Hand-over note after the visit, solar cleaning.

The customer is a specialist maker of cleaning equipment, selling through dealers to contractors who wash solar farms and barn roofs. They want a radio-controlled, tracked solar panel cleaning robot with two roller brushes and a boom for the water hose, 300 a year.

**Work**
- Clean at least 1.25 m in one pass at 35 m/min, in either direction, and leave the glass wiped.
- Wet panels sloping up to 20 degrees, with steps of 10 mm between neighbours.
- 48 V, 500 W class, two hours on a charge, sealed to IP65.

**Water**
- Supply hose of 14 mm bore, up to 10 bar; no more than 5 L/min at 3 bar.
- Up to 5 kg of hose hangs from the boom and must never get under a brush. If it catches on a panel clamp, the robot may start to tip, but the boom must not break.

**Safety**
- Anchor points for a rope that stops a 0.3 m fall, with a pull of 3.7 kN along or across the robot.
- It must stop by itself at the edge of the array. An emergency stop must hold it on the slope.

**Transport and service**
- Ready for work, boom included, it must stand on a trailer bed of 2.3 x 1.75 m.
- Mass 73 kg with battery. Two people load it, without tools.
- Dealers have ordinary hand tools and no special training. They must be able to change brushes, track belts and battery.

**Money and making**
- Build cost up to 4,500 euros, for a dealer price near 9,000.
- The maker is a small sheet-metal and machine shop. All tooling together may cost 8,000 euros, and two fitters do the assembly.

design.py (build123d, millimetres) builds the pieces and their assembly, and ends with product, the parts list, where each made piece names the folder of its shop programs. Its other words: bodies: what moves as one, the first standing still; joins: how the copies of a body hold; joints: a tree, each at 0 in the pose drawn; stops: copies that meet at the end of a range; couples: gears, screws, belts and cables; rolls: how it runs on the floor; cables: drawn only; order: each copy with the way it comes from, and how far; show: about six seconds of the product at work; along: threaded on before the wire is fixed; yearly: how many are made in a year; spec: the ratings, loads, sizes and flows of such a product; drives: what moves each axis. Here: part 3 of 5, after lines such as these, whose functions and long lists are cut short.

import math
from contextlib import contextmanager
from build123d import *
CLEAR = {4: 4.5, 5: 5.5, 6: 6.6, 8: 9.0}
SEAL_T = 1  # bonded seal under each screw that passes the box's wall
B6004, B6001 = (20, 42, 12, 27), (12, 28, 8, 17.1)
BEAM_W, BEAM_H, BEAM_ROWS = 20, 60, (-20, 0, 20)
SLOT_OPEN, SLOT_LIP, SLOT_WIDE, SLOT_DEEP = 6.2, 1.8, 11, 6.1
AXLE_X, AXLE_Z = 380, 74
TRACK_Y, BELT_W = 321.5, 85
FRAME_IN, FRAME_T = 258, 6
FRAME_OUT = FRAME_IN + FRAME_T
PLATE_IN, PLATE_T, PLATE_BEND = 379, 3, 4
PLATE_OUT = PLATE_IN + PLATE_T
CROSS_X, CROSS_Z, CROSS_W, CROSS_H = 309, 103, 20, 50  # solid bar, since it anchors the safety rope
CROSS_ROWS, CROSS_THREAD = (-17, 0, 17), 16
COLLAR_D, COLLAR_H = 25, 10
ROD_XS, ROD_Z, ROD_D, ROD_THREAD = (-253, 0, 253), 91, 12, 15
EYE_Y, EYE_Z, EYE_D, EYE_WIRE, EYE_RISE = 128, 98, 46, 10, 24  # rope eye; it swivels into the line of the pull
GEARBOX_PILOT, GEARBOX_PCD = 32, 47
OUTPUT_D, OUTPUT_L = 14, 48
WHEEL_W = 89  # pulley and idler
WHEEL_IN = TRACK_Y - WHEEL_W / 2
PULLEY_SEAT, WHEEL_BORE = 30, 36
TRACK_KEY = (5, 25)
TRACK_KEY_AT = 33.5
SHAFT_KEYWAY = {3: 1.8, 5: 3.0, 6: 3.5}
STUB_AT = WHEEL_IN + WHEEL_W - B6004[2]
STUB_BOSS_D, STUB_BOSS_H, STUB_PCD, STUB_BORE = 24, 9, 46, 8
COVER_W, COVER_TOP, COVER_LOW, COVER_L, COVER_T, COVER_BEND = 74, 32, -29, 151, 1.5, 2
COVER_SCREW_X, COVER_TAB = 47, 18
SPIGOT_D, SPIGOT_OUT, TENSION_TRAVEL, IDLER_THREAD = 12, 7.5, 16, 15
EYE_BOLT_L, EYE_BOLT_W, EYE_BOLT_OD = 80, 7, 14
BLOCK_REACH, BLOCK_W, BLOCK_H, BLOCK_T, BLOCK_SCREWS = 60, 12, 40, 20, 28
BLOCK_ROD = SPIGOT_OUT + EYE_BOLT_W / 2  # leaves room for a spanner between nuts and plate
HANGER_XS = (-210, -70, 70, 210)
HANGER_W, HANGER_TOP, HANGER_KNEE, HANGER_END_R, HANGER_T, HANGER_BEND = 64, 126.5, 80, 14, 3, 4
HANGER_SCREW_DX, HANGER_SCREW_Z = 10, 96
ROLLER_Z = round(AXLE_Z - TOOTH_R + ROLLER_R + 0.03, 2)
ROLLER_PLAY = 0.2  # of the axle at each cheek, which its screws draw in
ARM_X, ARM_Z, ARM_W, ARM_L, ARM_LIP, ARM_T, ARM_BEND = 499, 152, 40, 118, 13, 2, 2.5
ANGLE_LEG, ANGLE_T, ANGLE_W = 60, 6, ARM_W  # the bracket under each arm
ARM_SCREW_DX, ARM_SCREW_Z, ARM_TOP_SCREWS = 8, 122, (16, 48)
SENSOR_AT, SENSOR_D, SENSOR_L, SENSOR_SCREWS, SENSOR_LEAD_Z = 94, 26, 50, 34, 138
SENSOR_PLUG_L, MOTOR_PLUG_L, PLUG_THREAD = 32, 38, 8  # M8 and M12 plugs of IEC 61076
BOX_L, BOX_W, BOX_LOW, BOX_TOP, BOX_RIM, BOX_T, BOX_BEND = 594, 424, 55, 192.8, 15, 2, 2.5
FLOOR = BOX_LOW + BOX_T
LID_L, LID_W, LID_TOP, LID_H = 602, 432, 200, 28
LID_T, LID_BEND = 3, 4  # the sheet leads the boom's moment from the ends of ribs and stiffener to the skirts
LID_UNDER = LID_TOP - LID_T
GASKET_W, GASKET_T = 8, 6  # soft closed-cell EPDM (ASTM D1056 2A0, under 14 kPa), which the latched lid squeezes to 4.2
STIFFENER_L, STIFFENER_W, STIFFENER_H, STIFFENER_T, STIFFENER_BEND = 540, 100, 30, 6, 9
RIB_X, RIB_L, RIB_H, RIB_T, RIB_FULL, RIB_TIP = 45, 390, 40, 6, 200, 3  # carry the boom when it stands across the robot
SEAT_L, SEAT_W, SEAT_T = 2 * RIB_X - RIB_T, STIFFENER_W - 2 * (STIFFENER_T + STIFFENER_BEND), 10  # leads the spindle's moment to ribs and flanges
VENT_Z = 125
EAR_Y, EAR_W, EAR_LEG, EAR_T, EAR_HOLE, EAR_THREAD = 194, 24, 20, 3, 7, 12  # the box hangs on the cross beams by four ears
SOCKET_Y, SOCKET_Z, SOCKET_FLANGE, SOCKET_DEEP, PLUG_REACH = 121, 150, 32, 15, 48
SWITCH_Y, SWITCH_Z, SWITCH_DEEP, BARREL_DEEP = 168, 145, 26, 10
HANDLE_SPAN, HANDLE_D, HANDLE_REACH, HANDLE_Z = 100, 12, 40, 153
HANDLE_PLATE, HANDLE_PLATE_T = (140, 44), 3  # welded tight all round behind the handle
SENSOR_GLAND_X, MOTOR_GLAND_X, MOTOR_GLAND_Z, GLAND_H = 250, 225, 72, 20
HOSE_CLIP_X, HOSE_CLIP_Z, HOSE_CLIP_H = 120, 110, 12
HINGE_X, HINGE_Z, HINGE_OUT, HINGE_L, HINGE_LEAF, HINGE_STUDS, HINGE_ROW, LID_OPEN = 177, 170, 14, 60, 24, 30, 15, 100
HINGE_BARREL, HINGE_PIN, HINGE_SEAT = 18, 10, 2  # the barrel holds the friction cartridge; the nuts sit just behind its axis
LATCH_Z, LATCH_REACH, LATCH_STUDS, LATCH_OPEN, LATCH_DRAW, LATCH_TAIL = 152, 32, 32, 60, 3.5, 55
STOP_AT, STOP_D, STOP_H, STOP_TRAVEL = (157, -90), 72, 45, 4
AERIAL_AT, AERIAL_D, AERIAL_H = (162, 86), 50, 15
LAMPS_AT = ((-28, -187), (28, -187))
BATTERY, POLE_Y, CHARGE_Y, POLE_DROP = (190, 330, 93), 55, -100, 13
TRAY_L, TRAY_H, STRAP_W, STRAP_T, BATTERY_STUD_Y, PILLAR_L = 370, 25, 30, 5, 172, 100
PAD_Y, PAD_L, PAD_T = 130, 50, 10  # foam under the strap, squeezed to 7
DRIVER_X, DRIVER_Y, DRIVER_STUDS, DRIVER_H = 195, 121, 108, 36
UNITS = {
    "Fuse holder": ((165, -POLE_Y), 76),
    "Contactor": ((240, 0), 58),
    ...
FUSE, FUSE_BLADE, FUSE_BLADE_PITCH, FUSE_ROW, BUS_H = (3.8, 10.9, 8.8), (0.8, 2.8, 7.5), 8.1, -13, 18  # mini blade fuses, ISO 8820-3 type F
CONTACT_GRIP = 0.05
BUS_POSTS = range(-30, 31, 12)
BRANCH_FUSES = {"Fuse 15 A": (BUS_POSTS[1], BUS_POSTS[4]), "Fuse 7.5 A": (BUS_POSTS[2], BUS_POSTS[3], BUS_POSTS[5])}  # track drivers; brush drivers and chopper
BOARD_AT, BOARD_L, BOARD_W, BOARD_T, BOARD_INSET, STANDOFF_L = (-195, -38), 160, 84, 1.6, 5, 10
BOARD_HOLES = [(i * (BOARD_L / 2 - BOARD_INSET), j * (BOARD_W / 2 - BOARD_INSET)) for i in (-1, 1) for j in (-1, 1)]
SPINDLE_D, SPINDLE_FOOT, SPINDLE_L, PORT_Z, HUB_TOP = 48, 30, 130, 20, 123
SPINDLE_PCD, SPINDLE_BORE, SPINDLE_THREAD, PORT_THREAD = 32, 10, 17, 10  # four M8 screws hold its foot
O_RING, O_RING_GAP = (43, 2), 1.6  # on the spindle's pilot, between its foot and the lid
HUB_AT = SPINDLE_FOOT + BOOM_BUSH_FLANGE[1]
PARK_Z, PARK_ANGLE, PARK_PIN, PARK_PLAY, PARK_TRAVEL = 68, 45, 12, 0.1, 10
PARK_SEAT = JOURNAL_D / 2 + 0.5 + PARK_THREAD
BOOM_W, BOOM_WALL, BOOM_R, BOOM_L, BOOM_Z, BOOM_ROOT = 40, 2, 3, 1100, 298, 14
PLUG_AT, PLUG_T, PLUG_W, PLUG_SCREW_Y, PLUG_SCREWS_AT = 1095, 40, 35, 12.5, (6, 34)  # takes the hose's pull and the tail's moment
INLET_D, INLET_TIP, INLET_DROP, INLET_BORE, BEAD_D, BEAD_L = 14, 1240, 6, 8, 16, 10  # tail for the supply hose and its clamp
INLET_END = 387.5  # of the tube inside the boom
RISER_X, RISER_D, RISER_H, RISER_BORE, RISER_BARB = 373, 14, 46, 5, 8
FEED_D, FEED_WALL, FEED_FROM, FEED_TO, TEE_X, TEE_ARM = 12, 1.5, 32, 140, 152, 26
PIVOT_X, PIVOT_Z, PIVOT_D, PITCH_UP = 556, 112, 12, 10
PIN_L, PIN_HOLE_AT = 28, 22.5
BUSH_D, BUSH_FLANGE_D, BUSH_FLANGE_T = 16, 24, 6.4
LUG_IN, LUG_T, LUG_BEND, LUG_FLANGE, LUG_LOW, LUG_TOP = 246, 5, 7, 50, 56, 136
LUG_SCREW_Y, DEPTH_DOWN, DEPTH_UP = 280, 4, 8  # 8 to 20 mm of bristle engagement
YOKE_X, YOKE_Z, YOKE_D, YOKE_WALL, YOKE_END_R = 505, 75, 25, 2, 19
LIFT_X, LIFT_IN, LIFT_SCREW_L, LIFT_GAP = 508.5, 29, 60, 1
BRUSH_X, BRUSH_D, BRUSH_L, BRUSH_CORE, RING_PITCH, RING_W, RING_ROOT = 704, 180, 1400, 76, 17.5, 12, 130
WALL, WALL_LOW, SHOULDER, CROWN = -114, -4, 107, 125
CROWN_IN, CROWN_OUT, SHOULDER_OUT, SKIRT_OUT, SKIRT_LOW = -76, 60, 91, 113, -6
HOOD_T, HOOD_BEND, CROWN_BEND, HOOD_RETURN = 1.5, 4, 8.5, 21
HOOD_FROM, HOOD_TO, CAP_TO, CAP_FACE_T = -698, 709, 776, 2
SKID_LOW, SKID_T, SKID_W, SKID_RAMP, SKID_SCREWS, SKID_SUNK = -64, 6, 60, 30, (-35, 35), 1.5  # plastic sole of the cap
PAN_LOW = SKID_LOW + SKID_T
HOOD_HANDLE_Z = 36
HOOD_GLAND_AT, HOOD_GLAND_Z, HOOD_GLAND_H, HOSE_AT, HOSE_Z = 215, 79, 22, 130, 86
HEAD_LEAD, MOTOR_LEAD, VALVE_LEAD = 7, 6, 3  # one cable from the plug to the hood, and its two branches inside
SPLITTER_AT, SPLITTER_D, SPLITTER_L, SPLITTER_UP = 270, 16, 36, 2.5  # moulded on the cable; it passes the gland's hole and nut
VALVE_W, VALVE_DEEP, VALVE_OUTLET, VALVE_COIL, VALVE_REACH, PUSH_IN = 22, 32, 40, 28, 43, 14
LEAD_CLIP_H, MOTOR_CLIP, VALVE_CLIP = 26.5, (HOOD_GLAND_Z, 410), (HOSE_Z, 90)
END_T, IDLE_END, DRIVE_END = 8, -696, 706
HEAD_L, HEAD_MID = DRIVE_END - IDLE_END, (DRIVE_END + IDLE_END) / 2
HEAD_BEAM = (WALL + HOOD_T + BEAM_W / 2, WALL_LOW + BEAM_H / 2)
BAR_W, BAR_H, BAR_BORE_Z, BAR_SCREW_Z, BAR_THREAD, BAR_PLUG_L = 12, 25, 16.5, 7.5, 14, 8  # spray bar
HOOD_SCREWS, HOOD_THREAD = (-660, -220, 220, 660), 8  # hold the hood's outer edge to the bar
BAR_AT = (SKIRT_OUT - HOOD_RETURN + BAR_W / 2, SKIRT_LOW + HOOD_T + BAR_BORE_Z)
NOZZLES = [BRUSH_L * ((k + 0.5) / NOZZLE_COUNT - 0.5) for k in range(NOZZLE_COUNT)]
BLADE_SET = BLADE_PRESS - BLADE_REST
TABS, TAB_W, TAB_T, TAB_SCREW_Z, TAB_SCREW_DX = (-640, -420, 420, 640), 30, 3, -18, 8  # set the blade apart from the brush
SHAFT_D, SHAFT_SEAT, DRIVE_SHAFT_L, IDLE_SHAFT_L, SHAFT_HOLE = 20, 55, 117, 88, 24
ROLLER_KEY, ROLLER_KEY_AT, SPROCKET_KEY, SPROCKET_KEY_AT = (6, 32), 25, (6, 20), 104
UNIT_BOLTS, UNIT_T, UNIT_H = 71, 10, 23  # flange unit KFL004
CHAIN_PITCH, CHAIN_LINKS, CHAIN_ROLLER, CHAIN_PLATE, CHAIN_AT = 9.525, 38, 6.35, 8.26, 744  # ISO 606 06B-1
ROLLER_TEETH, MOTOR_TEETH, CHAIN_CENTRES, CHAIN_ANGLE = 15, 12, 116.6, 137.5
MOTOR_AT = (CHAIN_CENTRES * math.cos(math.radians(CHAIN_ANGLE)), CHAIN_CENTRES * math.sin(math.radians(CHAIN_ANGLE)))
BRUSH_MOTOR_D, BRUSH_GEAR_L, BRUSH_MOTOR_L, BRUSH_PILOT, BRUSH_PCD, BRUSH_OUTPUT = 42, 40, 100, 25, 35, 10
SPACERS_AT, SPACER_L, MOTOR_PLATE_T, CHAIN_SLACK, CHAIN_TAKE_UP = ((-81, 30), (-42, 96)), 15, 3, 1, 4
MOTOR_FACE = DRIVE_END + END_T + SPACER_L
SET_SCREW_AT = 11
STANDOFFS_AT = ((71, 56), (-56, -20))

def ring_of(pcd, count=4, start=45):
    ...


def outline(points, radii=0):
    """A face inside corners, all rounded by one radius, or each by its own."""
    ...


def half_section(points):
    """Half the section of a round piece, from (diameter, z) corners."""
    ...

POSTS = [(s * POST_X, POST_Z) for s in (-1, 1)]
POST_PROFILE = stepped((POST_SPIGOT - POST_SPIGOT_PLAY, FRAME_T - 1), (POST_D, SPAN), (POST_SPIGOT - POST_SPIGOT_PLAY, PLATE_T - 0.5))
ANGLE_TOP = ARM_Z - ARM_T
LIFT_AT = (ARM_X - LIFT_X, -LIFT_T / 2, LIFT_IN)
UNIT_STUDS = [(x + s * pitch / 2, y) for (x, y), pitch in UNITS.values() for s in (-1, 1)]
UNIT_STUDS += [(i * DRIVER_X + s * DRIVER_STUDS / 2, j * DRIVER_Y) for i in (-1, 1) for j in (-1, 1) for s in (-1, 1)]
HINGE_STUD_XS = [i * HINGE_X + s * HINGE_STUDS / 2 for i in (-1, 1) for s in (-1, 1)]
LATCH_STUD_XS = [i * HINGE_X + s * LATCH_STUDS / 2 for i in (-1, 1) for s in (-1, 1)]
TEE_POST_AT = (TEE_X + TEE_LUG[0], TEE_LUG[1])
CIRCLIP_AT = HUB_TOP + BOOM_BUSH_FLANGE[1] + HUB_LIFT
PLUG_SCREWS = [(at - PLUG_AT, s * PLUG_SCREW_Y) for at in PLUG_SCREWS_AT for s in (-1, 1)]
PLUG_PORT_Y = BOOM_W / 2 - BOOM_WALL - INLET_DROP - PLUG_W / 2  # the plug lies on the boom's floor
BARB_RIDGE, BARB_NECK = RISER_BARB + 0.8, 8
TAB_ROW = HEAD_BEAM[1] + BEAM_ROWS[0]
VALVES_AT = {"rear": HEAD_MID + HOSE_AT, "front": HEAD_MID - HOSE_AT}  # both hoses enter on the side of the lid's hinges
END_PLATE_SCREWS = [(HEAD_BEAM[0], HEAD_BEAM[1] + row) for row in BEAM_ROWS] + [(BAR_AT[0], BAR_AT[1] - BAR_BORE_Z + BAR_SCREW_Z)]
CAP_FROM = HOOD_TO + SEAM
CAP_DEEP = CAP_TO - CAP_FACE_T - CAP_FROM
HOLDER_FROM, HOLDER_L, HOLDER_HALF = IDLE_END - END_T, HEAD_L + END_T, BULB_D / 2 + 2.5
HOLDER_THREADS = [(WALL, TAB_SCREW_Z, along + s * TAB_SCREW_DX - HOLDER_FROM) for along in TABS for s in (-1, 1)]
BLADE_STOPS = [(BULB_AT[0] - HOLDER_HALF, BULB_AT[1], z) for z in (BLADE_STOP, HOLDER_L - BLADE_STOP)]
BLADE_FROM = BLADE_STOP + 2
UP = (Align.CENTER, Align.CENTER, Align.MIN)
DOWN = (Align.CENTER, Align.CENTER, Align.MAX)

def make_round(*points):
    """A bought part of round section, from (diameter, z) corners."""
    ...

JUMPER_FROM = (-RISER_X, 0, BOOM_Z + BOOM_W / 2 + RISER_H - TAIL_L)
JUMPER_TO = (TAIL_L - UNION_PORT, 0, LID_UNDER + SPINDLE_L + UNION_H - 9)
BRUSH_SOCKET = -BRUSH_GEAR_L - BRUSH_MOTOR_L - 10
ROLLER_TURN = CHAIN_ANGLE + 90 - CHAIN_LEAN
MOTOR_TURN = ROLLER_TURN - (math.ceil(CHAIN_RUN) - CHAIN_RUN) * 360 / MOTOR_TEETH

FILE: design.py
# ---------------------------------------------------------------- bought fittings of the box

def make_hinge_leaf(moving):
    """The pin lies along z, x points away from the box, y up."""
    up, back, gap = (1, HINGE_OUT - (LID_W - BOX_W) / 2, 0.2) if moving else (-1, HINGE_OUT, 0)
    a = math.radians(LID_OPEN)
    skirt = HINGE_OUT - (LID_W - BOX_W) / 2
    stop = [(s * math.sin(a) - skirt * math.cos(a), s * math.cos(a) + skirt * math.sin(a)) for s in (5, 13)]
    quarter, r = HINGE_L / 4, HINGE_BARREL / 2
    knuckles = [(gap - quarter, 2 * (quarter - gap))] if moving else [(-2 * quarter, quarter), (quarter, quarter)]
    with BuildPart() as leaf:
        with BuildSketch(Plane.YZ.offset(-back)):
            with Locations((up * (HINGE_LEAF + r) / 2, 0)):
                RectangleRounded(HINGE_LEAF - r, HINGE_L - 11 * moving, 3)
            with Locations(*[(up * HINGE_ROW, s * HINGE_STUDS / 2) for s in (-1, 1)]):
                Circle(CLEAR[4] / 2, mode=Mode.SUBTRACT)
        extrude(amount=back - HINGE_SEAT)
        for start, length in knuckles:
            with BuildSketch(Plane.XY.offset(start)):
                Circle(r)
                add(outline([(0.5 - back, 0), (-HINGE_SEAT, 0), (-HINGE_SEAT, up * (r + 3)), (0.5 - back, up * (r + 3))]))
            extrude(amount=length, dir=(0, 0, 1))
        if not moving:  # an ear at each end catches the open lid
            for z in (-HINGE_L / 2, HINGE_L / 2 - 5):
                extrude(Plane.XY.offset(z) * outline([*stop, (r + 3, -3), (0, 0.5 - r), (0, 0)]), 5, dir=(0, 0, 1))
        Cylinder(HINGE_PIN / 2 + 0.02 * moving, HINGE_L, mode=Mode.SUBTRACT if moving else Mode.ADD)
    return leaf.part


HOOK_AT, HOOK_T, HOOK_W = 14, 3, 16


def make_latch_plate(pin_d, reach, head_d):
    """A plate on two studs, with a pin for the hook."""
    with BuildPart() as plate:
        with BuildSketch():
            RectangleRounded(LATCH_STUDS + 12, 16, 3)
            with Locations(*[(s * LATCH_STUDS / 2, 0) for s in (-1, 1)]):
                Circle(CLEAR[4] / 2, mode=Mode.SUBTRACT)
        extrude(amount=3)
        top = reach + HOOK_T + 0.05
        revolve(half_section([(0, 0), (12, 0), (12, reach - 0.05), (pin_d, reach - 0.05), *dict.fromkeys([(pin_d, top), (head_d, top)]), (head_d - 1, top + 1.5), (0, top + 1.5)]), Axis.Z)
    return plate.part


def make_latch_base():
    stop = Vector(HOOK_W / 2 + 2, -22).rotate(Axis.Z, LATCH_OPEN)  # the open hook's tail meets a pin here
    with BuildPart() as base:
        add(make_latch_plate(8, HOOK_AT, 11))
        with Locations(stop):
            Box(10, 8, 3, align=UP)
            Cylinder(2, HOOK_AT + HOOK_T, align=UP)
    return base.part


def make_latch_keeper():
    return make_latch_plate(6, HOOK_AT - (LID_W - BOX_W) / 2, 6)


def make_latch_hook():
    """The slot's ramp draws the keeper's pin down by LATCH_DRAW and ends in a level stretch, which locks itself."""
    polar = lambda r, a: tuple(Vector(r, 0).rotate(Axis.Z, a))[:2]
    mouth, level, rim = 52, 82, LATCH_REACH + 11.5
    with BuildPart() as hook:
        with BuildSketch(Plane.XY.offset(HOOK_AT)):
            with Locations((0, -LATCH_TAIL / 2)):
                SlotCenterToCenter(LATCH_TAIL, HOOK_W, rotation=90)
            with BuildLine():
                Polyline(polar(rim, mouth), (HOOK_W / 2, 0), (-HOOK_W / 2, 0), polar(rim, 104))
                RadiusArc(polar(rim, 104), polar(rim, mouth), rim)
            make_face()
            Circle(4.02, mode=Mode.SUBTRACT)
            SlotArc(Edge.make_circle(LATCH_REACH, start_angle=mouth - 15, end_angle=90), 6.05, mode=Mode.SUBTRACT)
            ramp = Edge.make_three_point_arc(polar(LATCH_REACH, level), polar(LATCH_REACH + LATCH_DRAW / 2, (level + mouth) / 2), polar(LATCH_REACH + LATCH_DRAW, mouth))
            SlotArc(ramp, 6, mode=Mode.SUBTRACT)
        extrude(amount=HOOK_T)
    return hook.part


def make_socket():
    """Square flange on z = 0; M20 behind it, M18 for the plug's ring in front."""
    with BuildPart() as socket:
        with BuildSketch():
            RectangleRounded(SOCKET_FLANGE, SOCKET_FLANGE, 3)
        extrude(amount=3)
        Cylinder(9, 13, align=UP)
        Cylinder(10, SOCKET_DEEP, align=DOWN)
    return socket.part


def make_plug():
    """Its gland seals on one round cable."""
    end = PLUG_REACH
    return make_round((0, 13), (18, 13), (18, 4), (22, 4), (22, 16), (19, 18), (19, end - 9), (25, end - 8), (25, end - 1), (23, end), (HEAD_LEAD + 0.2, end), (HEAD_LEAD + 0.2, end - 4), (0, end - 4))


def make_panel_part(thread, deep, head, high, edge):
    """A lamp, switch or aerial with a threaded barrel behind a round head."""
    with BuildPart() as part:
        Cylinder(head / 2, high, align=UP)
        fillet(part.edges().sort_by(Axis.Z)[-1], edge)
        Cylinder(thread / 2, deep, align=DOWN)
    return part.part


STOP_BASE, STOP_DEEP = 7, 42


def make_stop_body():
    with BuildPart() as body:
        revolve(half_section([(0, -STOP_DEEP), (22, -STOP_DEEP), (22, 0), (STOP_D + 2, 0), (STOP_D + 2, STOP_BASE - 1), (STOP_D, STOP_BASE), (64, STOP_BASE), (64, 30), (0, 30)]), Axis.Z)
    return body.part


def make_stop_head():
    low = STOP_BASE + STOP_TRAVEL
    with BuildPart() as head:
        with Locations((0, 0, low)):
            Cylinder(STOP_D / 2, STOP_H - low, align=UP)
        fillet(head.edges().sort_by(Axis.Z)[-1], 5)
        Cylinder(32.05, 30 + STOP_TRAVEL + 1, align=UP, mode=Mode.SUBTRACT)
    return head.part


def make_edge_sensor():
    """Hangs from z = 0 and looks down; its socket looks along +y."""
    with BuildPart() as sensor:
        with BuildSketch():
            RectangleRounded(SENSOR_D + 2, SENSOR_SCREWS + 12, 4)
            with Locations(*[(0, s * SENSOR_SCREWS / 2) for s in (-1, 1)]):
                Circle(2, mode=Mode.SUBTRACT)
        extrude(amount=-6)
        revolve(half_section([(0, 0), (SENSOR_D, 0), (SENSOR_D, 12 - SENSOR_L), (SENSOR_D + 4, 11 - SENSOR_L), (SENSOR_D + 4, -SENSOR_L), (SENSOR_D - 4, -SENSOR_L), (SENSOR_D - 6, 2 - SENSOR_L), (0, 2 - SENSOR_L)]), Axis.Z)
        with Locations(Location((0, 0, SENSOR_LEAD_Z - ARM_Z + ARM_T), (-90, 0, 0))):
            Cylinder(4, SENSOR_D, align=UP)
    return sensor.part


def make_battery():
    with BuildPart() as battery:
        Box(*BATTERY, align=UP)
        fillet(battery.edges(), 3)
        for x, y in ((1, -POLE_Y), (1, POLE_Y), (-1, CHARGE_Y)):  # plus, minus and charging sockets
            with Locations(Location((x * BATTERY[0] / 2, y, BATTERY[2] - POLE_DROP), (0, 90, 0))):
                Cylinder(7, 10)
    return battery.part


def make_unit(studs, width, high, fins=0, posts=()):
    """An electric unit on a foot with two holes; posts: (x, y, diameter, top) of its terminals."""
    with BuildPart() as unit:
        with BuildSketch():
            RectangleRounded(studs + 12, width, 3)
            with Locations((-studs / 2, 0), (studs / 2, 0)):
                Circle(CLEAR[4] / 2, mode=Mode.SUBTRACT)
        extrude(amount=3)
        Box(studs - 14, width, high, align=UP)
        for k in range(fins):
            with Locations(*[(0, s * (width / 2 - 4 - 5 * k), high) for s in (-1, 1)]):
                Box(studs, 3, 6, align=DOWN, mode=Mode.SUBTRACT)
        for x, y, d, top in posts:
            with Locations((x, y)):
                Cylinder(d / 2, top, align=UP)
    return unit.part


DRIVER_POSTS = {"motor": -30, "bus in": -8, "bus out": 8, "supply": 30}


def make_driver():
    return make_unit(DRIVER_STUDS, 64, DRIVER_H - 6, 4, [(x, 0, 13, DRIVER_H) for x in DRIVER_POSTS.values()])


def make_fuse_holder():
    return make_unit(UNITS["Fuse holder"][1], 28, 18, posts=[(x, 0, 10, 25) for x in (-20, 0, 20)])


def make_contactor():
    return make_unit(UNITS["Contactor"][1], 44, 20, posts=[(0, 0, 42, 55), (0, -11, 9, 65), (0, 11, 9, 65), (-14, 0, 6, 60)])


def make_bus_terminal():
    """Each outlet has its fuse beside it."""
    with BuildPart() as block:
        add(make_unit(UNITS["Bus terminal"][1], 40, BUS_H, posts=[(x, 0, 9, 25) for x in BUS_POSTS] + [(x, 13, 6, 25) for x in BUS_POSTS[::5]]))
        with Locations(*[(x, FUSE_ROW + s * FUSE_BLADE_PITCH / 2, BUS_H) for x in BUS_POSTS[1:] for s in (-1, 1)]):
            Box(FUSE_BLADE[0] - CONTACT_GRIP, *FUSE_BLADE[1:], align=DOWN, mode=Mode.SUBTRACT)
    return block.part


def make_fuse():
    with BuildPart() as fuse:
        Box(*FUSE, align=UP)
        with Locations(*[(0, s * FUSE_BLADE_PITCH / 2) for s in (-1, 1)]):
            Box(*FUSE_BLADE, align=DOWN)
    return fuse.part


def make_brake_chopper():
    return make_unit(UNITS["Brake chopper"][1], 50, 26, 3, [(0, 0, 8, 30)])


def make_converter():
    return make_unit(UNITS["Converter"][1], 60, 26, 3, [(x, 0, 7, 30) for x in (-15, 0, 15)])


def make_receiver():
    return make_unit(UNITS["Receiver"][1], 34, 15, posts=[(x, 0, 7, 21) for x in (-12, 12)])


# ---------------------------------------------------------------- where each copy stands, in the order of assembly

PLACES, BODIES, STEPS = {}, {"chassis": []}, [[]]
JOINS, JOINTS, STOPS, COUPLES, DRIVES, WHEELS = [], [], [], [], [], []
X, Y, Z = Vector(1, 0, 0), Vector(0, 1, 0), Vector(0, 0, 1)
AS_DRAWN, HALF_TURN, FLIP = Location(), Rot(0, 0, 180), Rot(180, 0, 0)
SIGNS = (-1, 1)


def facing(way, x, y, z, across=None):
    """A place whose z points the given way."""
    return Location(Plane((x, y, z), x_dir=across or (Y if way.X else X), z_dir=way))


def point(place, x=0, y=0, z=0):
    return [round(v, 3) for v in (place * Pos(x, y, z)).position]


def direction(place, way=Z):
    return [round(v, 5) + 0 for v in (place * Pos(way)).position - place.position]


def copy_at(piece, place, body):
    PLACES.setdefault(piece, []).append(place)
    name = f"{piece}-{len(PLACES[piece])}"
    BODIES.setdefault(body, []).append(name)
    return name

def put(piece, *places, body="chassis", way=Z, travel=40, join=None, lowered=0):
    """Fits copies of a piece, each coming from the given way of its own place, after it was lowered so far. join: (kind, copies)."""
    names, steps = [copy_at(piece, place, body) for place in places], {}
    for name, place in zip(names, places):
        steps.setdefault(tuple(direction(place, way)), []).append(name)
        JOINS.extend([name, other, join[0]] for other in (join[1:] if join else ()))
    for side, copies in steps.items():
        move = {"path": [[travel * v for v in side], [0, 0, lowered]]} if lowered else {"from": list(side), "travel": travel}
        STEPS[-1].append({"put": copies, **move})
    return names[0] if len(names) == 1 else names


def put_unit(place, *parts, way=Z, travel=40):
    """Fits the fixed and the moving part of a bought unit; parts: (piece, body)."""
    names = [copy_at(piece, place, body) for piece, body in parts]
    STEPS[-1].append({"put": names, "from": direction(place, way), "travel": travel})
    return names


def put_round(piece, place, body, how):
    """Lays a belt, chain or hose in its place."""
    name = copy_at(piece, place, body)
    STEPS[-1].append({"put": [name], "in_place": how})
    return name


def put_seals(*places, lowered):
    for place in places:
        put("Bonded seal M5 ring", place, travel=30, lowered=lowered)
        STEPS[-1][-1]["put"].append(copy_at("Bonded seal M5 lip", place, "chassis"))
    return [place * Pos(0, 0, SEAL_T) for place in places]


def put_screws(screw, *places, body="chassis", washer=None, lowered=0):
    if washer:
        put(washer[0], *places, body=body, travel=30)
    seats = [place * Pos(0, 0, washer[1] if washer else 0) for place in places]
    return put(screw, *seats, body=body, travel=30 if lowered else int(screw.split("x")[-1]) + 2, lowered=lowered)


def put_panel_part(piece, nut, place, wall, body="chassis"):
    name = put(piece, place, body=body)
    put(nut, place * Pos(0, 0, -wall) * FLIP, body=body, travel=30)
    return name


def put_bearing(size, place, still, turning, way=Z, travel=40):
    return put_unit(place, (f"Bearing {size} inner ring", still), (f"Bearing {size} outer ring", turning), way=way, travel=travel)


@contextmanager
def built_aside(name, way, travel):
    STEPS.append([])
    yield
    STEPS[0].append({"group": name, "steps": STEPS.pop()})
    STEPS[-1].append({"put": [f"@{name}"], "from": list(way), "travel": travel})


def hinge(name, on, place, **more):
    JOINTS.append({"name": name, "type": "hinge", "on": on, "moves": name, "at": point(place), "axis": direction(place), **more})


def key_seat(d, key, at):
    return facing(X, d / 2 - SHAFT_KEYWAY[key[0]], 0, at, Z)


WASHER_5, WIDE_WASHER_5, WIDE_WASHER_6 = ("Washer M5", 1), ("Wide washer M5", 2), ("Wide washer M6", 1.6)
THICK_WASHER_5, LOCK_WASHER_8, THICK_WASHER_8 = ("Thick washer M5", 2), ("Lock washer M8", 2), ("Thick washer M8", 4)
SIDES = {"left": AS_DRAWN, "right": HALF_TURN}
ENDS = {"rear": AS_DRAWN, "front": HALF_TURN}


def across(turn):
    """Places on one track that look outward and inward, by x, distance from the robot's middle and z."""
    return (lambda x, s, z: turn * facing(-Y, x, -s, z)), (lambda x, s, z: turn * facing(Y, x, -s, z))


def fit_side_frame(side):
    out, _ = across(SIDES[side])
    with built_aside(f"{side} frame", direction(out(0, 0, 0)), 40):
        frame = put("Side frame", out(0, FRAME_IN, 0))
        put("Pivot bush", *[out(s * PIVOT_X, FRAME_IN - BUSH_FLANGE_T, PIVOT_Z) for s in SIGNS], way=-Z, join=("press", frame))
    return frame


def fit_frame():
    frames = {"left": fit_side_frame("left")}
    for end, turn in ENDS.items():
        with built_aside(f"{end} cross beam", Y, 40):
            put("Cross beam", turn * facing(-Y, CROSS_X, FRAME_IN, CROSS_Z))
            eye = turn * facing(X, CROSS_X + CROSS_W / 2, -EYE_Y, EYE_Z)
            put_unit(eye, ("Rope eye screw", "chassis"), ("Rope eye", f"{end} rope eye"))
        hinge(f"{end} rope eye", "chassis", eye)
    for side, turn in SIDES.items():
        frames[side] = frames.get(side) or fit_side_frame(side)
        put_screws("Cap screw M6x20", *[across(turn)[0](s * CROSS_X, FRAME_OUT, CROSS_Z + row) for s in SIGNS for row in CROSS_ROWS])
    return frames


def fit_wheel(name, piece, size, bearing, place, width, axle, axle_place, sleeve):
    """A wheel on two bearings, which sleeves keep against the axle's shoulders."""
    wheel = put(piece, place, body=name)
    first = put_bearing(size, place, "chassis", name, way=-Z)
    axle = put(axle, axle_place, travel=150)
    second = put_bearing(size, place * Pos(0, 0, width - bearing[2]), "chassis", name)
    for inner, outer in (first, second):
        JOINS.extend([[inner, axle, "press"], [outer, wheel, "press"]])
    put(sleeve, place * FLIP, place * Pos(0, 0, width))
    hinge(name, "chassis", place * Pos(0, 0, width / 2))
    return wheel


def fit_tensioner(name, face):
    """face: on the plate at the idler's axis, with x toward the block."""
    rod = face * facing(X, BLOCK_REACH, 0, BLOCK_ROD)
    with built_aside(name, direction(face), 30):
        put("Tension bolt", face * Pos(0, 0, BLOCK_ROD))
        put("Nut M6", rod * Pos(0, 0, -BLOCK_W / 2) * FLIP, way=-Z)
        put("Tension block", face * Pos(BLOCK_REACH, 0, 0), way=X)
        put("Nut M6", rod * Pos(0, 0, BLOCK_W / 2))
    put_screws("Cap screw M4x25", *[face * Pos(BLOCK_REACH, s * BLOCK_SCREWS / 2, BLOCK_T) for s in SIGNS])
    put_screws("Cap screw M6x20", face * Pos(0, 0, SPIGOT_OUT + EYE_BOLT_W), washer=WIDE_WASHER_6)


def fit_track(side):
    turn = SIDES[side]
    out, inward = across(turn)
    drive, idler, outward = f"{side} track", f"{side} idler", direction(out(0, 0, 0))
    flange = out(-AXLE_X, FRAME_IN, AXLE_Z)
    motor = put_unit(flange, ("Track motor", "chassis"), ("Track motor shaft", drive), way=-Z, travel=60)
    put_screws("Cap screw M5x12", *[flange * Pos(x, y, FRAME_T) for x, y in ring_of(GEARBOX_PCD)])
    put("Key 5x5x25", flange * key_seat(OUTPUT_D, TRACK_KEY, TRACK_KEY_AT), body=drive, travel=8)
    # The bearing is pressed in on the bench, by its outer ring. Screw and washer pass its bore, and the stub axle slides in by hand: the gearbox takes no push.
    with built_aside(f"{side} pulley", outward, 40):
        pulley = put("Drive pulley", out(-AXLE_X, WHEEL_IN, AXLE_Z), body=drive)
        _, outer = put_bearing(6004, out(-AXLE_X, STUB_AT, AXLE_Z), "chassis", drive)
        JOINS.append([outer, pulley, "press"])
    with built_aside(f"{side} pulley screw", outward, WHEEL_W):
        put_screws("Cap screw M5x16", out(-AXLE_X, WHEEL_IN + PULLEY_SEAT, AXLE_Z), body=drive, washer=WIDE_WASHER_5)
    put("Stub axle", out(-AXLE_X, STUB_AT, AXLE_Z))
    hinge(drive, "chassis", Pos(point(out(-AXLE_X, TRACK_Y, AXLE_Z))) * facing(-Y, 0, 0, 0))
    DRIVES.append({"joint": drive, "by": motor, "rated": 16, "peak": 32, "speed": 600, "brake": True})
    WHEELS.append([drive, pulley])

    rods = [(x, ROD_Z) for x in ROD_XS]
    hanger_screws = [(x + s * HANGER_SCREW_DX, HANGER_SCREW_Z) for x in HANGER_XS for s in SIGNS]
    put("Post", *[out(x, FRAME_OUT - POST_PROFILE[2][1], z) for x, z in POSTS])
    put_screws("Cap screw M8x20", *[inward(x, FRAME_IN, z) for x, z in POSTS], washer=THICK_WASHER_8)
    put("Tie rod", *[out(x, FRAME_OUT, z) for x, z in rods])
    put_screws("Cap screw M6x16", *[inward(x, FRAME_IN, z) for x, z in rods])
    rollers = {}
    for number, x in enumerate(HANGER_XS, 1):
        name = f"{side} road roller {number}"
        with built_aside(f"{side} hanger {number}", outward, 130):
            hanger = put("Hanger", turn * Pos(x, -TRACK_Y, 0))
            for look, s in ((out, FRAME_OUT + HANGER_T), (inward, PLATE_IN - HANGER_T)):
                put("Clinch nut M5", *[look(x + e * HANGER_SCREW_DX, s, HANGER_SCREW_Z) for e in SIGNS], travel=10, join=("press", hanger))
            with built_aside(name, -Z, 60):
                rollers[name] = fit_wheel(name, "Road roller", 6001, B6001, out(x, TRACK_Y - BELT_W / 2, ROLLER_Z), BELT_W, "Roller axle", out(x, FRAME_OUT + HANGER_T + ROLLER_PLAY, ROLLER_Z), "Roller sleeve")
                put_screws("Button screw M6x16", out(x, PLATE_IN, ROLLER_Z), inward(x, FRAME_OUT, ROLLER_Z))
        put_screws("Cap screw M5x12", *[inward(x + e * HANGER_SCREW_DX, FRAME_IN, HANGER_SCREW_Z) for e in SIGNS])
    with built_aside(idler, outward, 140):
        wheel = fit_wheel(idler, "Idler", 6004, B6004, out(AXLE_X, WHEEL_IN, AXLE_Z), WHEEL_W, "Idler axle", out(AXLE_X, FRAME_IN - SPIGOT_OUT, AXLE_Z), "Idler sleeve")
    belt = put_round("Track belt", out(0, TRACK_Y, AXLE_Z), "chassis", "wound")
    COUPLES.extend({"follows": name, "drive": drive, "between": [copy, pulley], "belt": belt} for name, copy in {idler: wheel, **rollers}.items())

    with built_aside(f"{side} outer plate", outward, 40):
        plate = put("Outer plate", out(0, PLATE_IN, 0))
        put("Clinch nut M4", *[inward(AXLE_X - BLOCK_REACH, PLATE_IN, AXLE_Z + s * BLOCK_SCREWS / 2) for s in SIGNS], travel=10, join=("press", plate))
    put_screws("Cap screw M8x25", *[out(x, PLATE_OUT, z) for x, z in POSTS], washer=("Post collar", COLLAR_H))
    put_screws("Cap screw M6x16", *[out(x, PLATE_OUT, z) for x, z in rods])
    put_screws("Cap screw M5x10", *[out(x, PLATE_OUT, z) for x, z in hanger_screws])
    put_screws("Cap screw M4x10", *[out(x - AXLE_X, PLATE_OUT, AXLE_Z + z) for x, z in ring_of(STUB_PCD, start=0)])
    fit_tensioner(f"{side} outer tensioner", out(AXLE_X, PLATE_OUT, AXLE_Z) * HALF_TURN)
    fit_tensioner(f"{side} inner tensioner", inward(AXLE_X, FRAME_IN, AXLE_Z))
    put("Motor cover", turn * Pos(-AXLE_X, -FRAME_IN, AXLE_Z), travel=100)
    put_screws("Button screw M4x8", *[inward(s * COVER_SCREW_X - AXLE_X, FRAME_IN - COVER_T, AXLE_Z) for s in SIGNS])

    block = inward(-ARM_X, FRAME_IN, ARM_SCREW_Z)
    with built_aside(f"{side} lift", direction(block), 40):
        put("Lift block", block)
        put("Nut M8", block * facing(-Y, *LIFT_AT), travel=15)
        put("Lift screw", turn * Pos(-LIFT_X, LIFT_IN - FRAME_IN, YOKE_Z + YOKE_D / 2 + LIFT_GAP + LIFT_SCREW_L), travel=LIFT_SCREW_L + 2)
    for x, screw in ((-ARM_X, "Black screw M5x25"), (ARM_X, "Black screw M5x12")):
        bracket = put("Arm bracket", turn * facing(-X, x, -FRAME_OUT, ANGLE_TOP, -Y), way=X)
        put_screws(screw, *[out(x + s * ARM_SCREW_DX, FRAME_OUT + ANGLE_T, ARM_SCREW_Z) for s in SIGNS])
        put("Lead grommet", inward(x, FRAME_OUT, SENSOR_LEAD_Z), travel=15, join=("snap", bracket))
        put("Sensor arm", turn * Pos(x, -FRAME_OUT, ARM_Z))
        put_screws("Button screw M5x8", *[turn * Pos(x, -FRAME_OUT - along, ARM_Z) for along in ARM_TOP_SCREWS])
        sensor = turn * Pos(x, -FRAME_OUT - SENSOR_AT, ARM_Z)
        put("Edge sensor", sensor * Pos(0, 0, -ARM_T), way=-Z)
        put_screws("Button screw M4x8", *[sensor * Pos(0, s * SENSOR_SCREWS / 2, 0) for s in SIGNS])
        put("Sensor plug", sensor * facing(Y, 0, SENSOR_D - PLUG_THREAD, SENSOR_LEAD_Z - ARM_Z), travel=12)


DRIVER_PLACES = {name: turn * Pos(-DRIVER_X, s * DRIVER_Y, FLOOR) for name, turn, s in
                 (("left track", AS_DRAWN, -1), ("front brush", AS_DRAWN, 1), ("right track", HALF_TURN, -1), ("rear brush", HALF_TURN, 1))}
BOARD_Z = BOX_LOW + STANDOFF_L
FOOT_T = 3
EAR_Z = CROSS_Z + CROSS_H / 2


def fit_box():
    with built_aside("box", Z, 160):
        box = put("Box", AS_DRAWN)
        for end, turn in ENDS.items():
            panel = put(f"{end.title()} panel", turn * Pos(BOX_L / 2, 0, 0), way=X, join=("weld", box))
            put("Handle plate", turn * facing(-X, BOX_L / 2 - BOX_T, 0, HANDLE_Z), join=("weld", panel))
            put("Box ear", *[turn * facing(Y, BOX_L / 2, s * EAR_Y, EAR_Z) for s in SIGNS], way=X, join=("weld", panel))
        pressed = {"way": -Z, "travel": 20, "join": ("press", box)}
        put("Stud M4x12", *[Pos(x, y, BOX_LOW) for x, y in UNIT_STUDS], **pressed)
        put("Stud M4x18", *[facing(-Y, x, BOX_T - BOX_W / 2, HINGE_Z - HINGE_ROW) for x in HINGE_STUD_XS], **pressed)
        put("Stud M4x10", *[facing(Y, x, BOX_W / 2 - BOX_T, LATCH_Z) for x in LATCH_STUD_XS], **pressed)
        put("Stud M6x16", *[Pos(0, s * BATTERY_STUD_Y, BOX_LOW) for s in SIGNS], **pressed)
        put("Board standoff", *[Pos(BOARD_AT[0] + x, BOARD_AT[1] + y, BOX_LOW) for x, y in BOARD_HOLES], **pressed)
        put("Hose clip", *[facing(-Y, s * HOSE_CLIP_X, -BOX_W / 2, HOSE_CLIP_Z) for s in SIGNS], join=("glue", box))
        for turn in SIDES.values():
            for x, z in ((-SENSOR_GLAND_X, SENSOR_LEAD_Z), (SENSOR_GLAND_X, SENSOR_LEAD_Z), (-MOTOR_GLAND_X, MOTOR_GLAND_Z)):
                put_panel_part("Cable gland M12", "Panel nut M12", turn * facing(-Y, x, -BOX_W / 2, z), BOX_T)
        put_panel_part("Vent", "Panel nut M12", facing(Y, 0, BOX_W / 2, VENT_Z), BOX_T)
    for turn in ENDS.values():
        inside = lambda y, z: turn * facing(-X, BOX_L / 2 - BOX_T, y, z)
        put_screws("Cap screw M5x14", *[turn * Pos(CROSS_X, s * EAR_Y, EAR_Z + EAR_T) for s in SIGNS], washer=WASHER_5)
        put("Handle", turn * facing(X, BOX_L / 2, 0, HANDLE_Z))
        seats = put_seals(*[inside(s * HANDLE_SPAN / 2, HANDLE_Z) * Pos(0, 0, HANDLE_PLATE_T) for s in SIGNS], lowered=60)
        put_screws("Cap screw M5x16", *seats, lowered=60)
        put_panel_part("Socket", "Panel nut M20", turn * facing(X, BOX_L / 2, -SOCKET_Y, SOCKET_Z), BOX_T)
    charging = facing(-X, -BOX_L / 2, -SOCKET_Y, SOCKET_Z)
    put_panel_part("Charging socket", "Panel nut M20", charging, BOX_T)
    put("Socket cap", charging)
    put_panel_part("Main switch", "Panel nut M16", facing(-X, -BOX_L / 2, SWITCH_Y, SWITCH_Z), BOX_T)

    put("Motor driver", *DRIVER_PLACES.values(), travel=160)
    units = {name: put(name, Pos(x, y, FLOOR), travel=160) for name, ((x, y), _) in UNITS.items()}
    for fuse, ways in BRANCH_FUSES.items():
        put(fuse, *[Pos(*UNITS["Bus terminal"][0], FLOOR) * Pos(x, FUSE_ROW, BUS_H) for x in ways], travel=15, join=("press", units["Bus terminal"]))
    put("Lock nut M4", *[Pos(x, y, FLOOR + FOOT_T) for x, y in UNIT_STUDS], travel=15)
    put("Controller board", Pos(*BOARD_AT, BOARD_Z), travel=160)
    put_screws("Button screw M3x5", *[Pos(BOARD_AT[0] + x, BOARD_AT[1] + y, BOARD_Z + BOARD_T) for x, y in BOARD_HOLES])
    put("Battery tray", Pos(0, 0, FLOOR), travel=160)
    put("Battery pillar", *[Pos(0, s * BATTERY_STUD_Y, FLOOR + BOX_T) for s in SIGNS], travel=160)
    battery = put("Battery", Pos(0, 0, FLOOR + BOX_T), travel=160)
    put("Battery pad", *[Pos(0, s * PAD_Y, FLOOR + BOX_T + BATTERY[2]) for s in SIGNS], join=("glue", battery))
    top = Pos(0, 0, FLOOR + BOX_T + PILLAR_L)
    put("Battery strap", top)
    put_screws("Hand screw M6x12", *[top * Pos(0, s * BATTERY_STUD_Y, STRAP_T) for s in SIGNS])


def fit_lid():
    on_lid = {"body": "lid"}
    with built_aside("lid", Z, 80):
        lid = put("Lid", Pos(0, 0, LID_TOP), **on_lid)
        pressed = {"way": -Z, "travel": 20, "join": ("press", lid), **on_lid}
        put("Tee post", Pos(*TEE_POST_AT, LID_UNDER), **pressed)
        under_seat = LID_UNDER - STIFFENER_T - SEAT_T
        with built_aside("stiffener", -Z, 40):
            stiffener = put("Lid stiffener", Pos(0, 0, LID_UNDER), **on_lid)
            seat = put("Spindle seat", Pos(0, 0, under_seat), way=-Z, join=("weld", stiffener), **on_lid)
        JOINS.append([stiffener, lid, "weld"])
        put("Lid rib", *[facing(X, s * RIB_X - RIB_T / 2, 0, LID_UNDER) for s in SIGNS], way=-Y, travel=50, join=("weld", lid, stiffener, seat), **on_lid)
        put("Stud M4x15", *[facing(-Y, x, LID_T - LID_W / 2, HINGE_Z + HINGE_ROW) for x in HINGE_STUD_XS], **pressed)
        put("Stud M4x12", *[facing(Y, x, LID_W / 2 - LID_T, LATCH_Z + LATCH_REACH) for x in LATCH_STUD_XS], **pressed)
        keepers = put("Latch keeper", *[facing(Y, s * HINGE_X, LID_W / 2, LATCH_Z + LATCH_REACH, -X) for s in (1, -1)], travel=15, **on_lid)
        put("Lock nut M4", *[facing(Y, x, LID_W / 2 + 3, LATCH_Z + LATCH_REACH) for x in LATCH_STUD_XS], travel=10, **on_lid)
        put("Lid gasket", Pos(0, 0, LID_UNDER - GASKET_T), way=-Z, join=("glue", lid), **on_lid)
        put("Spindle seal", Pos(0, 0, LID_TOP + O_RING_GAP / 2), **on_lid)
        spindle = put("Spindle", Pos(0, 0, LID_UNDER), **on_lid)
        put_screws("Cap screw M8x35", *[Pos(x, y, under_seat) * FLIP for x, y in ring_of(SPINDLE_PCD)], washer=THICK_WASHER_8, **on_lid)
        fitting = put("Feed fitting", facing(X, SPINDLE_D / 2, 0, LID_UNDER + PORT_Z), **on_lid)
        pipe = put("Feed pipe", facing(X, FEED_FROM, 0, LID_UNDER + PORT_Z), join=("press", fitting), **on_lid)
        put("Tee", Pos(TEE_X, 0, LID_UNDER + PORT_Z), way=X, join=("press", pipe), **on_lid)
        put_screws("Button screw M4x10", Pos(*TEE_POST_AT, LID_UNDER + PORT_Z), **on_lid)
        button = Pos(*STOP_AT, LID_TOP)
        stop = put_unit(button, ("Stop switch", "lid"), ("Stop button", "stop button"), travel=60)
        put("Panel nut M22", button * Pos(0, 0, -LID_T) * FLIP, travel=STOP_DEEP + 5, **on_lid)
        put_panel_part("Aerial", "Panel nut M12", Pos(*AERIAL_AT, LID_TOP), LID_T, **on_lid)
        for x, y in LAMPS_AT:
            put_panel_part("Status lamp", "Panel nut M12", Pos(x, y, LID_TOP), LID_T, **on_lid)

    pin = lambda x: facing(-X, x, -BOX_W / 2 - HINGE_OUT, HINGE_Z, -Y)
    leaves = [put_unit(pin(s * HINGE_X), ("Hinge box leaf", "chassis"), ("Hinge lid leaf", "lid"), way=X, travel=15) for s in SIGNS]
    for body, s in (("chassis", -1), ("lid", 1)):
        put("Dome nut M4", *[facing(-Y, x, HINGE_SEAT - BOX_W / 2 - HINGE_OUT, HINGE_Z + s * HINGE_ROW) for x in HINGE_STUD_XS], body=body, travel=10)
    latches = [f"{end} latch" for end in ENDS]
    for name, keeper, s in zip(latches, keepers, (1, -1)):
        place = facing(Y, s * HINGE_X, BOX_W / 2, LATCH_Z, -X)
        base, hook = put_unit(place, ("Latch base", "chassis"), ("Latch hook", name), travel=15)
        hinge(name, "chassis", place, range=[0, LATCH_OPEN], holds_by=[hook, base])
        STOPS.extend([{"joint": name, "at": 0, "between": [hook, keeper]}, {"joint": name, "at": LATCH_OPEN, "between": [hook, base]}])
    put("Lock nut M4", *[facing(Y, x, BOX_W / 2 + 3, LATCH_Z) for x in LATCH_STUD_XS], travel=10)
    hinge("lid", "chassis", pin(0) * FLIP, range=[0, LID_OPEN], after={**dict.fromkeys(latches, LATCH_OPEN), "park pin": PARK_TRAVEL}, holds_by=leaves[0])
    # The boom is parked lengthwise first. Lid and boom then load the hinges with 15.3 N m at most, and these hold 20 at any angle.
    STOPS.append({"joint": "lid", "at": LID_OPEN, "between": [lid, leaves[0][0]]})
    # The button latches when it is pressed and is pulled up to release.
    JOINTS.append({"name": "stop button", "type": "slide", "on": "lid", "moves": "stop button", "at": point(button), "axis": [0, 0, -1], "range": [0, STOP_TRAVEL], "holds_by": stop})
    return spindle


def fit_boom(spindle):
    on_boom = {"body": "boom"}
    lock = Rot(0, 0, PARK_ANGLE) * facing(X, PARK_SEAT, 0, LID_UNDER + PARK_Z)
    with built_aside("boom", Z, 110):
        hub = put("Boom hub", Pos(0, 0, LID_UNDER + HUB_AT) * Rot(0, 0, PARK_ANGLE), **on_boom)
        put("Park boss", Pos(0, 0, LID_UNDER + PARK_Z) * Rot(0, 0, PARK_ANGLE), way=X, join=("weld", hub), **on_boom)
        put("Boom", Pos(0, 0, BOOM_Z), way=-X, join=("weld", hub), **on_boom)
        # The lower bush's flange carries the boom, which lifts off when union and circlip are out.
        put("Boom bush", Pos(0, 0, LID_UNDER + HUB_AT) * FLIP, Pos(0, 0, LID_UNDER + HUB_TOP), join=("press", hub), **on_boom)
        with built_aside("water inlet", -X, BOOM_L - RISER_X + 30):
            elbow = put("Boom elbow", Pos(-RISER_X, 0, BOOM_Z), **on_boom)
            tube = put("Inlet tube", facing(-X, -INLET_END, 0, BOOM_Z - INLET_DROP), join=("press", elbow), **on_boom)  # push-in
            with built_aside("inlet plug", -X, 40):
                put("Boom plug", facing(X, -PLUG_AT, 0, BOOM_Z - INLET_DROP - PLUG_PORT_Y), **on_boom)
                put("Feed fitting", facing(X, PLUG_T - PLUG_AT, 0, BOOM_Z - INLET_DROP), join=("press", tube), **on_boom)
                put("Hose tail", facing(-X, -PLUG_AT, 0, BOOM_Z - INLET_DROP), **on_boom)
        riser = put("Riser", Pos(-RISER_X, 0, BOOM_Z + BOOM_W / 2), **on_boom)
        put_screws("Black screw M4x10", *[Pos(x, y, BOOM_Z - BOOM_W / 2) * FLIP for x, y in PLUG_SCREWS], **on_boom)
    park = put_unit(lock, ("Park lock", "boom"), ("Park pin", "park pin"))
    put("Circlip", Pos(0, 0, LID_UNDER + CIRCLIP_AT), body="lid", travel=15, join=("snap", spindle))
    _, union = put_unit(Pos(0, 0, LID_UNDER + SPINDLE_L), ("Union stem", "lid"), ("Union body", "boom"))
    hose = put_round("Jumper hose", AS_DRAWN, "boom", "threaded")
    clamps = [copy_at("Ear clamp", tail * Pos(0, 0, BARB_NECK / 2), "boom") for tail in (Pos(JUMPER_FROM), facing(-X, *JUMPER_TO))]
    STEPS[-1].append({"put": clamps, "along": hose})
    JOINS.extend([[hose, riser, "press"], [hose, union, "press"], *[[clamp, hose, "clamp"] for clamp in clamps]])
    hinge("boom", "lid", Pos(0, 0, BOOM_Z))
    # A quarter turn of the knob lets the pin spring into the spindle, for opening the lid and for carrying.
    JOINTS.append({"name": "park pin", "type": "slide", "on": "boom", "moves": "park pin", "at": point(lock), "axis": direction(lock, -Z), "range": [0, PARK_TRAVEL], "holds_by": park})


HEAD = facing(-Y, BRUSH_X, 0, AXLE_Z)
LUG_SCREWS = [(HEAD_BEAM[1] + row, s * LUG_SCREW_Y) for s in SIGNS for row in BEAM_ROWS[::2]]
END_FACES = [Pos(0, 0, IDLE_END - END_T) * FLIP, Pos(0, 0, DRIVE_END + END_T)]


def fit_roller(end, head):
    """The roller goes in from below with its shafts, bearings and sprocket, and comes out so when cap and chain are off."""
    on_head, on_roller = {"body": f"{end} head"}, {"body": f"{end} brush"}
    axis = head * Rot(0, 0, ROLLER_TURN)
    seat = BRUSH_L / 2 - SHAFT_SEAT
    shafts = {"Drive shaft": axis * Pos(0, 0, HEAD_MID + seat), "Idle shaft": axis * Pos(0, 0, HEAD_MID - seat) * FLIP}
    units = [head * face for face in END_FACES]
    with built_aside(f"{end} roller", -Z, BRUSH_D):
        put("Brush roller", axis * Pos(0, 0, HEAD_MID), **on_roller)
        for piece, place in shafts.items():
            with built_aside(f"{end} {piece.lower()}", direction(place), SHAFT_SEAT + 10):
                put(piece, place, **on_roller)
                put("Key 6x6x32", place * key_seat(SHAFT_D, ROLLER_KEY, ROLLER_KEY_AT), travel=10, **on_roller)
        for unit in units:
            put_unit(unit, ("Flange unit", on_head["body"]), ("Flange unit ring", on_roller["body"]), travel=70)
            put("Set screw M5x6", unit * facing(Y, 0, SHAFT_D / 2 + 6, UNIT_H - 4), travel=8, **on_roller)
        put("Key 6x6x20", shafts["Drive shaft"] * key_seat(SHAFT_D, SPROCKET_KEY, SPROCKET_KEY_AT), travel=10, **on_roller)
        sprocket = put("Roller sprocket", axis * Pos(0, 0, CHAIN_AT), **on_roller)
        put("Set screw M5x6", axis * facing(Y, 0, SHAFT_D / 2 + 6, CHAIN_AT + SET_SCREW_AT), travel=8, **on_roller)
    for unit in units:
        put_screws("Cap screw M8x20", *[unit * Pos(s * UNIT_BOLTS / 2, 0, UNIT_T) for s in SIGNS], washer=LOCK_WASHER_8, **on_head)
    return sprocket


def fit_plate_screws(face, on_head):
    """face: one of END_FACES on its head."""
    up = direction(face, Y)[2]
    put_screws("Black screw M5x20", *[face * Pos(x, up * y, 0) for x, y in END_PLATE_SCREWS], **on_head)


def fit_brush_drive(end, head, roller_sprocket):
    on_head, on_shaft = {"body": f"{end} head"}, {"body": f"{end} motor"}
    face = head * Pos(*MOTOR_AT, MOTOR_FACE)
    shaft = face * Rot(0, 0, MOTOR_TURN)
    put("Motor spacer", *[head * Pos(x, y, DRIVE_END + END_T) for x, y in SPACERS_AT], **on_head)
    with built_aside(f"{end} motor", direction(head), 160):
        motor = [copy_at("Brush motor", face, **on_head), copy_at("Brush motor shaft", shaft, **on_shaft)]
        STEPS[-1].append({"put": motor})
        put("Motor plate", face, **on_head)
        put_screws("Button screw M4x8", *[face * Pos(x, y, MOTOR_PLATE_T) for x, y in ring_of(BRUSH_PCD)], **on_head)
        sprocket = put("Motor sprocket", shaft * Pos(0, 0, CHAIN_AT - MOTOR_FACE), **on_shaft)
        put("Set screw M5x6", shaft * facing(Y, 0, BRUSH_OUTPUT / 2 + 6, CHAIN_AT - MOTOR_FACE + SET_SCREW_AT), travel=8, **on_shaft)
    put("Motor plug", face * Pos(0, 0, BRUSH_SOCKET + PLUG_THREAD) * FLIP, travel=12, **on_head)
    chain = put_round("Chain", head * Pos(0, 0, CHAIN_AT) * Rot(0, 0, CHAIN_ANGLE), on_head["body"], "opened")
    put_screws("Cap screw M5x25", *[head * Pos(x, y, MOTOR_FACE + MOTOR_PLATE_T) for x, y in SPACERS_AT], washer=WASHER_5, **on_head)
    hinge(f"{end} brush", on_head["body"], head)
    hinge(f"{end} motor", on_head["body"], face)
    COUPLES.append({"follows": f"{end} motor", "drive": f"{end} brush", "between": [sprocket, roller_sprocket], "belt": chain})
    DRIVES.append({"joint": f"{end} brush", "by": motor, "rated": 3.3, "peak": 7, "speed": 1440, "brake": False})

    put("Cap standoff", *[head * Pos(x, y, DRIVE_END + END_T) for x, y in STANDOFFS_AT], **on_head)
    with built_aside(f"{end} cap", direction(head), 80):
        cap = put("Cap face", head * Pos(0, 0, CAP_TO - CAP_FACE_T), **on_head)
        put("Cap band", head * Pos(0, 0, CAP_FROM), way=-Z, join=("weld", cap), **on_head)
        pan = put("Cap pan", head * Pos(0, 0, CAP_FROM), way=-Z, join=("weld", cap), **on_head)
        skid = head * Pos(0, 0, CAP_FROM + CAP_DEEP / 2)
        put("Clinch nut M4", *[skid * facing(Y, x, PAN_LOW + HOOD_T, 0) for x in SKID_SCREWS], travel=10, join=("press", pan), **on_head)
        put("Cap skid", skid, way=-Y, **on_head)
        put_screws("Sunk screw M4x10", *[skid * facing(-Y, x, SKID_LOW + SKID_SUNK, 0) for x in SKID_SCREWS], **on_head)
    put_screws("Black screw M5x10", *[head * Pos(x, y, CAP_TO) for x, y in STANDOFFS_AT], **on_head)


def fit_squeegee(head, wall, hood):
    on_blade = {"body": "squeegee"}
    holder = head * Pos(0, BLADE_SET, HOLDER_FROM)
    with built_aside("squeegee", -Z, 60):
        put("Squeegee holder", holder, **on_blade)
        put("Squeegee blade", holder * Pos(0, 0, BLADE_FROM), way=-Z, travel=HOLDER_L + 10, **on_blade)
        put_screws("Button screw M4x10", *[holder * facing(-X, *at) for at in BLADE_STOPS], **on_blade)
        tabs = put("Squeegee tab", *[wall(TAB_ROW + BLADE_SET, along) for along in TABS], **on_blade)
        put_screws("Button screw M4x8", *[holder * facing(-X, *at) * Pos(0, 0, TAB_T) for at in HOLDER_THREADS], **on_blade)
    screws = put_screws("Cap screw M5x12", *[wall(TAB_ROW, along, WALL - TAB_T) for along in TABS], washer=THICK_WASHER_5, body="front head")
    # For work the blade is set down to its full pressure, and further by as much as the brush is set up.
    ends = [-DEPTH_UP - BLADE_SET, DEPTH_DOWN - BLADE_SET]
    JOINTS.append({"name": "squeegee", "type": "slide", "on": "front head", "moves": "squeegee", "at": point(wall(TAB_ROW, 0)),
                   "axis": [0, 0, 1], "range": ends, "after": {"front depth": DEPTH_UP}, "holds_by": [hood, tabs[0]]})
    STOPS.extend({"joint": "squeegee", "at": at, "between": [screws[0], tabs[0]]} for at in ends)

def fit_head(end, frames):
    turn = ENDS[end]
    head = turn * HEAD
    on_head, on_yoke = {"body": f"{end} head"}, {"body": f"{end} pitch"}
    wall = lambda up, along, x=WALL: head * facing(-X, x, up, along, Z)
    under = lambda along: head * facing(-Y, BAR_AT[0], SKIRT_LOW, HEAD_MID + along, Z)
    bar = head * Pos(*BAR_AT, HEAD_MID) * Rot(0, 180 * (end == "front"), 0)
    tabs = [(TAB_ROW, along) for along in sorted(TABS, key=abs) if end == "front"]
    with built_aside(f"{end} head", direction(turn, X), 150):
        put("Head beam", head * Pos(*HEAD_BEAM, IDLE_END), **on_head)
        for up, along in LUG_SCREWS + tabs:
            put("Slot nut", wall(up, along, WALL + HOOD_T + SLOT_LIP), way=X * math.copysign(1, along), travel=450, **on_head)
        put("Drive plate", head * Pos(0, 0, DRIVE_END), **on_head)
        with built_aside(f"{end} spray bar", -Z, 40):
            put("Spray bar", bar, **on_head)
            put("Bar plug", *[bar * look * Pos(0, 0, HEAD_L / 2 - 0.5) for look in (AS_DRAWN, FLIP)], travel=12, **on_head)
            put("Hose barb", bar * facing(Y, 0, BAR_H - BAR_BORE_Z, HOSE_AT), travel=10, **on_head)
        fit_plate_screws(head * END_FACES[1], on_head)
        hood = put(f"{end.title()} hood", head, way=-Z, travel=HEAD_L + 20, **on_head)
        put("Idle plate", head * Pos(0, 0, IDLE_END - END_T), way=-Z, **on_head)
        fit_plate_screws(head * END_FACES[0], on_head)
        put_screws("Button screw M4x8", *[under(along) for along in HOOD_SCREWS], **on_head)
        for number, along in enumerate(NOZZLES, 1):
            with built_aside(f"{end} nozzle {number}", -Z, 12):
                put("Nozzle", under(along), **on_head)
                put("Thin nut M6", under(along), way=-Z, travel=15, **on_head)
        put("Handle", wall(HOOD_HANDLE_Z, 0), **on_head)
        put_screws("Button screw M5x30", *[wall(HOOD_HANDLE_Z, s * HANDLE_SPAN / 2, WALL + HOOD_T + BEAM_W) * FLIP for s in SIGNS], **on_head)
        put_panel_part("Cable gland M20", "Panel nut M20", wall(HOOD_GLAND_Z, HOOD_GLAND_AT), HOOD_T, **on_head)
        valve = wall(HOSE_Z, VALVES_AT[end], WALL + HOOD_T)
        put("Spray valve", valve, way=-Z, travel=40, lowered=-130, **on_head)
        put("Panel nut M14", wall(HOSE_Z, VALVES_AT[end]), travel=20, **on_head)
        put("Hose clip", head * facing(-Y, 0, CROWN - HOOD_T, VALVES_AT[end]), join=("glue", hood), **on_head)
        clips = [MOTOR_CLIP, VALVE_CLIP] if end == "front" else [MOTOR_CLIP]
        put("Lead clip", *[wall(*at, WALL + HOOD_T) * FLIP for at in clips], join=("glue", hood), **on_head)
        cradle = wall(HOOD_GLAND_Z + SPLITTER_UP, SPLITTER_AT, WALL + HOOD_T) * FLIP
        clip = put("Splitter clip", cradle, join=("glue", hood), **on_head)
        put("Cable splitter", cradle * facing(X, 0, 0, LEAD_CLIP_H, Z), way=X, travel=20, join=("snap", clip), **on_head)
        put("Valve plug", valve * facing(X, VALVE_REACH, 0, -LEAD_CLIP_H), travel=9, **on_head)
        fit_brush_drive(end, head, fit_roller(end, head))
        if end == "front":
            fit_squeegee(head, wall, hood)
        with built_aside(f"{end} yoke", direction(turn, -X), 40):
            tube = put("Yoke tube", turn * facing(Y, YOKE_X, -LUG_IN - LUG_T, YOKE_Z), **on_yoke)
            lugs = [put(piece, turn * Pos(PIVOT_X, s * LUG_IN, PIVOT_Z), way=s * Y, join=("weld", tube), **on_yoke) for piece, s in (("Drive side lug", -1), ("Idle side lug", 1))]
        screws = put_screws("Cap screw M5x14", *[wall(up, along, WALL - LUG_T) for up, along in LUG_SCREWS], washer=THICK_WASHER_5, **on_head)
    for s in SIGNS:
        pin = turn * facing(-s * Y, PIVOT_X, s * LUG_IN, PIVOT_Z, Z)
        put("Pivot pin", pin, **on_yoke)
        put("Washer M12", pin * Pos(0, 0, LUG_IN - FRAME_OUT - 0.4) * FLIP, travel=14, **on_yoke)
        put("R-clip", pin * Pos(0, 0, -PIN_HOLE_AT) * FLIP * HALF_TURN, way=-X, travel=40, **on_yoke)
    put("Head plug", turn * facing(X, BOX_L / 2, -SOCKET_Y, SOCKET_Z))

    # The head's weight keeps it on the frames' heels, or on the lift screw, until the glass lifts it.
    hinge(f"{end} pitch", "chassis", turn * facing(-Y, PIVOT_X, 0, PIVOT_Z), range=[0, PITCH_UP], holds_by="load")
    STOPS.extend({"joint": f"{end} pitch", "at": at, "between": [lugs[0], frames["left" if end == "rear" else "right"]]} for at in (0, PITCH_UP))
    JOINTS.append({"name": f"{end} depth", "type": "slide", "on": f"{end} pitch", "moves": f"{end} head", "at": point(wall(HEAD_BEAM[1], 0)),
                   "axis": [0, 0, 1], "range": [-DEPTH_DOWN, DEPTH_UP], "holds_by": [hood, lugs[0]]})
    STOPS.extend({"joint": f"{end} depth", "at": at, "between": [screws[-1], lugs[0]]} for at in (-DEPTH_DOWN, DEPTH_UP))


def lay_out():
    frames = fit_frame()
    for side in SIDES:
        fit_track(side)
    fit_box()
    fit_boom(fit_lid())
    for end in ENDS:
        fit_head(end, frames)
